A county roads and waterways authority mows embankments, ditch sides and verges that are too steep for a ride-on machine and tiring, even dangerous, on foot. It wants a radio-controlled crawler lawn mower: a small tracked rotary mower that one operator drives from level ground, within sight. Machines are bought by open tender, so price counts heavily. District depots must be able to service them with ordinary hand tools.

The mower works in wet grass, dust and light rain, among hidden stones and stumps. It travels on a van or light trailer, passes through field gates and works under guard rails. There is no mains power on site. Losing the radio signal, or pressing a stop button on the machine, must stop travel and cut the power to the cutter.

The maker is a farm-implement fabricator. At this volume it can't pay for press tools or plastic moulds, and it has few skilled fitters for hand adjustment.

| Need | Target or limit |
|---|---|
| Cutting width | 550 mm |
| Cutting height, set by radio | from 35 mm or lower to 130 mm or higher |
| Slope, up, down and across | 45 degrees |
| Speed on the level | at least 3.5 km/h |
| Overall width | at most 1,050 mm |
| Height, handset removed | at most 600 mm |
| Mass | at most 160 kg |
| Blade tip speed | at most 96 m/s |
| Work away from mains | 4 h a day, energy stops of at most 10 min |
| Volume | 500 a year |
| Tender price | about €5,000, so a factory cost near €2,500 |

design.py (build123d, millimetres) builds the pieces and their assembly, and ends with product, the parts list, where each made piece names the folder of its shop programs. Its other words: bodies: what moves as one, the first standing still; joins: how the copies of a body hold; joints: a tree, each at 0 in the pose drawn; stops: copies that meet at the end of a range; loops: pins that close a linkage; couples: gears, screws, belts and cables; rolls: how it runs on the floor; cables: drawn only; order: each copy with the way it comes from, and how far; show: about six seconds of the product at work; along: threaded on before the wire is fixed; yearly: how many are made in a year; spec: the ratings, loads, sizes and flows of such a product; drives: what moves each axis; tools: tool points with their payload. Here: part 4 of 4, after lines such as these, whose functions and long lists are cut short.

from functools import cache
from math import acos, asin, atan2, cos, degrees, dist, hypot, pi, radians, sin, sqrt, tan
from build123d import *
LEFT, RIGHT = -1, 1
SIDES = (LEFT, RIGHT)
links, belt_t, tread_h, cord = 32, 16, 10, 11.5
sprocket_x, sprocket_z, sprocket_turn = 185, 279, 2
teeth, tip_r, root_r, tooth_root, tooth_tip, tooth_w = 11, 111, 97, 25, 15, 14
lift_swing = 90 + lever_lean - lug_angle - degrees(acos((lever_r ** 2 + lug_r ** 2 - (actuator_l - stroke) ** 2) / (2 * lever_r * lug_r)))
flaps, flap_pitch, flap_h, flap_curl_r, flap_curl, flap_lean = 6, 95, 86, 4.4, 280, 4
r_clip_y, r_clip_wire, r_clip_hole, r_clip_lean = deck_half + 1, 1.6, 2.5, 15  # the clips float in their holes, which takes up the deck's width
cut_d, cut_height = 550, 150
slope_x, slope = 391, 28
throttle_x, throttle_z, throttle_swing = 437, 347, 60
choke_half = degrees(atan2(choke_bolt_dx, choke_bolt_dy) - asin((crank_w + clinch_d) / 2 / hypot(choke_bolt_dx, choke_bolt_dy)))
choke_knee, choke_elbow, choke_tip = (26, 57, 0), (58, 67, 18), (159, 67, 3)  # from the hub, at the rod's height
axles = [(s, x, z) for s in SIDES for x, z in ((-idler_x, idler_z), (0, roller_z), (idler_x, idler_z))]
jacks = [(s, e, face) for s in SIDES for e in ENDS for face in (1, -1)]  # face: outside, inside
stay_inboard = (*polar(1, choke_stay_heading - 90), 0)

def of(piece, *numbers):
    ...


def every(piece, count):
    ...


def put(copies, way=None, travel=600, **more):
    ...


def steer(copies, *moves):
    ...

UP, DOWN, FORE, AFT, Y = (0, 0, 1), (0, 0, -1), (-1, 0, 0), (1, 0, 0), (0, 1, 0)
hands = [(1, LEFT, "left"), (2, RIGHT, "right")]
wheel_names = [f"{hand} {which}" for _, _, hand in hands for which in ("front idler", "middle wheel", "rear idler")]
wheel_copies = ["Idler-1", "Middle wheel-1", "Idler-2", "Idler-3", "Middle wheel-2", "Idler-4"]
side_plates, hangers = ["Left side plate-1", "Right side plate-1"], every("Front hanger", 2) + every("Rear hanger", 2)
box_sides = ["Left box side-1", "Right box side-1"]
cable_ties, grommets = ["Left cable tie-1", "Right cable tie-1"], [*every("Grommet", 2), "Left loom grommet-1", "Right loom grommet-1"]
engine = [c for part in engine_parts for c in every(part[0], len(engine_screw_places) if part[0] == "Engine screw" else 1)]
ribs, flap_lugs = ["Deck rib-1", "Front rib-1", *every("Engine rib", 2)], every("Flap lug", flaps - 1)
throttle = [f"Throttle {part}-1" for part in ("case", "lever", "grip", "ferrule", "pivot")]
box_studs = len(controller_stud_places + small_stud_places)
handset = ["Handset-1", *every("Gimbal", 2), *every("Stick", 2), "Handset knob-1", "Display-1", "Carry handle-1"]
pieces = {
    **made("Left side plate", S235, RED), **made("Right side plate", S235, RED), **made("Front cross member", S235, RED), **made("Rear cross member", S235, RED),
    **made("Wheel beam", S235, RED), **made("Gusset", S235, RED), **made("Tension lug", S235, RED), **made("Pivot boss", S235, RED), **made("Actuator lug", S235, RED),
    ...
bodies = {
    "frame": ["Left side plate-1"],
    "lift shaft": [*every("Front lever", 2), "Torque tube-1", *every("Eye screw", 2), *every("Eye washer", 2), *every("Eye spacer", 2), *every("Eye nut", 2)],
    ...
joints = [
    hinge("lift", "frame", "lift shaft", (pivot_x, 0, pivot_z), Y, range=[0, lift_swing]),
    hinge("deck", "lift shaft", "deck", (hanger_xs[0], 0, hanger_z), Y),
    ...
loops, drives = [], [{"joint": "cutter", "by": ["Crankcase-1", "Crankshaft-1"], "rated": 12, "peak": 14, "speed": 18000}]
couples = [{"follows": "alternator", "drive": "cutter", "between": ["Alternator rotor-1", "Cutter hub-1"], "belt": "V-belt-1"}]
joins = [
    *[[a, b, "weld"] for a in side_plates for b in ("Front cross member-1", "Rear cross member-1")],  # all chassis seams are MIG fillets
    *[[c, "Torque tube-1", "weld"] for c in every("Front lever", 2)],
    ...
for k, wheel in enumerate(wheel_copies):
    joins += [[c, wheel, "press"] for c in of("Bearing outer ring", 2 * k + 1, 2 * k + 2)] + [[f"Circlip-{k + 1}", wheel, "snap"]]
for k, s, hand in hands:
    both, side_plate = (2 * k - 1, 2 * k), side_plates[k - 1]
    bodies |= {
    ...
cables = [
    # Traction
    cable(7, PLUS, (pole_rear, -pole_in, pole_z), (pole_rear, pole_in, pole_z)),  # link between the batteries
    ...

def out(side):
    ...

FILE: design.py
def chassis_steps():
    steps = [put(["Left side plate-1"]), put(["Front cross member-1", "Rear cross member-1"], Y), put(["Right side plate-1"], Y)]
    for k, s, _ in hands:
        both = (2 * k - 1, 2 * k)
        steps += [put(of("Rail tube", k), DOWN, 50), put(of("Front stiffener", k) + of("Rear stiffener", k), out(-s), 80), put(of("Pivot boss", *both), out(-s), 60),
                  put(of("Tension lug", 4 * k - 2, 4 * k), out(-s), 60), put(of("Wheel beam", k), out(s)), put(of("Gusset", *both), UP),
                  put(of("Boss stay", *both), out(-s), 60), put(of("Tension lug", 4 * k - 3, 4 * k - 1), out(s)), put([*of("Actuator lug", *both), *of("Post", k)], UP)]
    return steps + [
        {"group": "tray", "steps": [put(["Box tray-1"]), put(every("Strap stud", 2) + every("Stud", box_studs) + every("Standoff", 4), DOWN),
                                    steer(of("Clinch nut", 1, 2), (0, 0, -10), (300, 0, 0)), steer(of("Clinch nut", 3, 4), (-10, 0, 0), (0, 0, 300))]},
        put(["@tray"], AFT), *[put([c], out(s)) for c, s in zip(box_sides, SIDES)],
        {"group": "top plate", "steps": [put(["Top plate-1"]), put(every("Sheath stud", 3), UP)]}, put(["@top plate"], UP)]


def drive_steps(k, s):
    four = range(4 * k - 3, 4 * k + 1)
    return [put([f"{'Left' if s == LEFT else 'Right'} gearbox-1", f"Drive motor-{k}", f"Gearmotor shaft-{k}"], out(s)), put(of("Gearmotor screw", *four), out(s)),
            steer(of("Gearmotor nut", *four), (0, -200 * s, 0), (0, 0, -400)),
            put(of("Sprocket key", k), (cos(radians(sprocket_turn)), 0, -sin(radians(sprocket_turn))), 20),
            *[put(of(piece, k), out(s)) for piece in ("Sprocket", "End washer", "Sprocket washer", "Sprocket nut")]]


def wheel_steps(k):
    s, a, b = axles[k - 1][0], 2 * k - 1, 2 * k
    first, second = [put([f"Bearing outer ring-{n}", f"Bearing inner ring-{n}"], out(s), 80) for n in (a, b)]
    aside = [put([wheel_copies[k - 1]]), first, put(of("Axle", k), out(s), 120), second, put(of("Circlip", k), out(s), 80),
             put(of("Axle spacer", a), out(-s), 80), put(of("Axle spacer", b), out(s), 80)]
    return [{"group": wheel_names[k - 1], "steps": aside}, put([f"@{wheel_names[k - 1]}"], DOWN),
            *[put(of(piece, k), out(way), 60) for piece, way in (("Axle collar", s), ("Inner collar", -s), ("Axle washer", s), ("Axle bolt", s), ("Axle screw", -s))]]


def jack_steps(k):
    e = jacks[k - 1][1]
    return [{"group": f"jack {k}", "steps": [put(of("Jack screw", k)), put(of("Jack nut", k), (e, 0, 0), 110)]}, put([f"@jack {k}"], (-e, 0, 0), 80)]


def deck_steps():
    blades = [put(["Blade bar-1"]), *[put(every(piece, 2), DOWN) for piece in ("Blade", "Blade bush", "Blade bolt")], *[put(every(piece, 2), UP) for piece in ("Blade washer", "Blade nut")]]
    return [put(["Deck-1"]), put(every("Guard stud", 6), UP), put(hangers, UP), put(["Deck rib-1"], UP),
            {"group": "choke stay", "steps": [put(["Choke stay-1"]), put(["Sheath stud-4"], stay_inboard, 20)]}, put(["@choke stay"], UP),
            put(["Front rib-1", *flap_lugs], DOWN), put(every("Engine rib", 2), DOWN),
            put(engine, UP), put(every("Engine washer", 3), DOWN), put(every("Engine bolt", 3), DOWN),
            put(["Alternator-1", "Alternator rotor-1"], UP), put(every("Alternator bolt", 2), DOWN),
            put(every("Alternator washer", 2), UP), put(every("Alternator nut", 2), UP),
            put(["Deck clip-1"], UP), put(["Deck clip bolt-1"], UP), put(["Deck clip nut-1"], DOWN),
            put(["Crank key-1"], AFT, 30), put(["Cutter hub-1"], DOWN), put(["Crank washer-1"], DOWN), put(["Crank bolt-1"], DOWN),
            put(["V-belt-1"], in_place="wound"),  # endless: rolled over the pulleys with the alternator slid forward
            put(["Rear skirt-1"], AFT), put(["Skirt strip-1"], AFT), put(every("Skirt bolt", 5), AFT), steer(every("Skirt nut", 5), (-12, 0, 0), (0, 0, -300)),
            put(["Belt guard-1"], DOWN), put(every("Guard nut", 6), DOWN),
            {"group": "blades", "steps": blades}, put(["@blades"], DOWN), put(every("Bar washer", 4), DOWN), put(every("Bar bolt", 4), DOWN),
            put(every("Flap", flaps), DOWN), put(["Flap rod-1"], Y, 700),
            put(every("Rod clip", 2), (-cos(radians(r_clip_lean)), 0, sin(radians(r_clip_lean))), 60)]


def lift_steps(k, s):
    a, b = 2 * k - 1, 2 * k
    nuts = [put(of("Tie nut", 4 * k - 3 + n), FORE if n < 2 else AFT, 200) for n in range(4)]
    aside = [put(of("Tie rod", k)), nuts[1], put(of("Trunnion", a), FORE), nuts[0],
             put(of("Spring nut", k), AFT), put(of("Tie spring", k), AFT), put(of("Trunnion", b), AFT), *nuts[2:]]
    actuator = [put([f"Actuator case-{k}", f"Actuator wiper-{k}", f"Actuator rod-{k}"]), put([f"Lug sleeve-{k}", f"Eye spacer-{k}"], out(-s), 80)]
    return [steer(of("Hanger pin", a, b), (0, -25 * s, 0), (-20, 0, 0), (0, 0, 400)), put(of("Hanger clip", a, b), UP, 12),
            {"group": f"tie rod {k}", "steps": aside}, steer([f"@tie rod {k}"], (0, -20 * s, 0), (0, 0, 400)), put(of("Trunnion clip", a, b), UP),
            put(of("Rail bush", k), UP), {"group": f"actuator {k}", "steps": actuator}, put([f"@actuator {k}"], UP),
            put(of("Lug screw", k), out(-s), 55), put(of("Lug nut", k), out(s)),
            put(of("Eye washer", k), out(s)), put(of("Eye screw", k), out(s)), put(of("Eye nut", k), out(-s), 30)]


def top_steps():
    lever = [put(["Choke hub-1"]), put(["Choke crank-1"], UP), put(["Choke rod-1"], (*choke_knee[:2], 0)), put(["Grip-1"], Vector(choke_tip) - Vector(choke_elbow))]
    bracket = [put(["Choke bracket-1"]), put(every("Stop nut", 2), DOWN), put(["Bracket stud-1"], out(LEFT), 20), put(["Bracket nut-1"], Y)]
    adjuster = [put(["Choke adjuster-1"]), put(["Adjuster nut-1"], AFT, 40)]
    return [{"group": "adjuster", "steps": adjuster}, {"group": "choke bracket", "steps": [*bracket, put(["@adjuster"], FORE, 40), put(["Adjuster nut-2"], AFT, 15)]},
            steer(["@choke bracket"], (0, 0, -10), (-40, -200, 0), (0, 0, -400)),
            put(["Aerial-1"], UP), put(["Aerial nut-1"], DOWN), put(["Regulator-1", "Cable clip-1"], DOWN), put(every("Top washer", 5), UP), put(every("Top bolt", 5), UP), put(["Clip nut-1"], DOWN),
            {"group": "choke lever", "steps": lever}, steer(["@choke lever"], (0, 0, -18.3), (0, 300, 0)),
            put(["Choke bolt-1"], UP), put(["Wave washer-1"], DOWN, 15), put(["Choke nut-1"], DOWN, 15),
            put(of("Choke clip", 1, 2), DOWN), put(of("Sheath nut", 2, 3), DOWN)]

def box_steps():
    normal = Vector(sin(radians(slope)), 0, cos(radians(slope)))
    strap = [put(["Battery strap-1"]), put(["Battery pad-1"], DOWN), put(["Receiver-1"], UP)]
    lid = [put(["Lid-1"]), put(["Lid seal-1"], -normal, 80), put(["Stop button-1", "Main switch-1", "Start key-1", "Voltmeter-1"], normal, 80), put(every("Ring nut", 3), -normal, 80)]
    return [put(grommets, AFT), *[put(of("Battery pad", k), (way, 0, 3)) for k, way in ((2, 2), (3, -0.1))],
            *[steer([c], (0, 0, 60), (300, 0, 0)) for c in (*every("Motor controller", 2), "Fuse box-1", "Lid socket-1", "Contactor-1", "Relay board-1")],
            *[steer([c], (0, 0, 90), (300, 0, 0)) for c in (*every("Stud nut", box_studs), *every("Board screw", 4))],
            *[steer([c], (0, 0, 60), (300, 0, 0)) for c in every("Battery", 2)],
            {"group": "strap", "steps": strap}, put(["@strap"], UP), put(every("Strap nut", 2), UP),
            put(["Lid plug-1"], UP, 30), put(throttle, out(LEFT)), put(["Throttle bolt-1"], out(LEFT)), put(["Throttle nut-1", "Throttle screw-1"], Y, 30),
            put(["Throttle clip-1"], DOWN, 20), put(["Sheath nut-1"], DOWN, 20),
            {"group": "lid", "steps": lid}, put(["@lid"], normal), put(of("Star knob", 1, 2), UP), put(of("Star knob", 3, 4), AFT)]


order = [
    *chassis_steps(),
    {"group": "lift shaft", "steps": [put(["Torque tube-1"]), *[put(of("Front lever", k), out(s), 40) for k, s, _ in hands]]},
    put(["@lift shaft"], DOWN), put(every("Rear lever", 2), DOWN),
    *[put(of("Pivot pin", 2 * k - 1, 2 * k), out(s)) for k, s, _ in hands], put(every("Pivot clip", 4), UP),
    *top_steps(),
    *[step for k, s, _ in hands for step in drive_steps(k, s)],
    *[step for k in range(1, 7) for step in wheel_steps(k)], *[step for k in range(1, 9) for step in jack_steps(k)],
    {"group": "deck", "steps": deck_steps()}, put(["@deck"], DOWN),
    *[step for k, s, _ in hands for step in lift_steps(k, s)],
    *[put([c], -Vector(stay_inboard), 20) for c in ("Choke clip-3", "Sheath nut-4")],
    put(every("Track", 2), in_place="wound"),  # endless: levered over the wheels with the idlers slid in
    *box_steps(), put([*cable_ties, "Lead tie-1"], in_place="tied"),
    {"group": "bumper", "steps": [put(["Bumper-1"]), *[put(of("Bumper cap", k), out(s)) for k, s, _ in hands]]},
    put(every("Bumper spacer", 4), FORE), put(["@bumper"], FORE), put(every("Bumper bolt", 4), FORE), put(every("Bumper nut", 4), AFT, 20),
    put(handset, UP),
]

# Rated slope: 45 degrees across a bank or with the deck down; 40 degrees nose up with the deck raised, where it would rear at 46.
track_step = 2 * pi * (root_r + cord)  # travel in one turn of the sprockets

product = {
    "name": "Radio-controlled tracked mower", "yearly": 500,
    "pieces": pieces, "bodies": bodies, "joins": joins, "joints": joints, "loops": loops, "couples": couples, "drives": drives, "cables": cables, "order": order,
    "stops": [{"joint": "choke", "at": 0, "between": ["Choke crank-1", "Stop nut-2"]}, {"joint": "choke", "at": 2 * choke_half, "between": ["Choke crank-1", "Stop nut-1"]}],
    "rolls": {"along": list(FORE), "wheels": []},
    "show": [{"move": {"throttle": throttle_swing / 2, "left actuator": 65, "right actuator": 65, "cutter": 900}, "seconds": 1.5},
             {"move": {"roll": track_step, "left track": 360, "right track": 360, "cutter": 3600}, "seconds": 2, "steady": True},
             {"move": {"left actuator": 0, "right actuator": 0, "cutter": 4500}, "seconds": 1.2},
             {"move": {"throttle": 0, "roll": 0, "left track": 0, "right track": 0, "cutter": 5400}, "seconds": 1.5}],
    "tools": [{"on": "Deck-1", "at": [0, 0, cut_height], "payload_kg": 0}],  # the middle of the cut; it carries no load
    "spec": {"size": [None, 914, None], "grams": 130000, "volts": 24,
             "work": [{"drive": "left actuator", "by": "motor", "out": "lift", "travel": lift_swing, "newtons": 68000, "rated": 2200}],  # the deck's 41 kg and 4 kg of clippings on the arms
             "loads": [*[{"joint": f"{hand} track", "newton_metres": 64} for _, _, hand in hands], {"joint": "cutter", "newton_metres": 14}]},
}
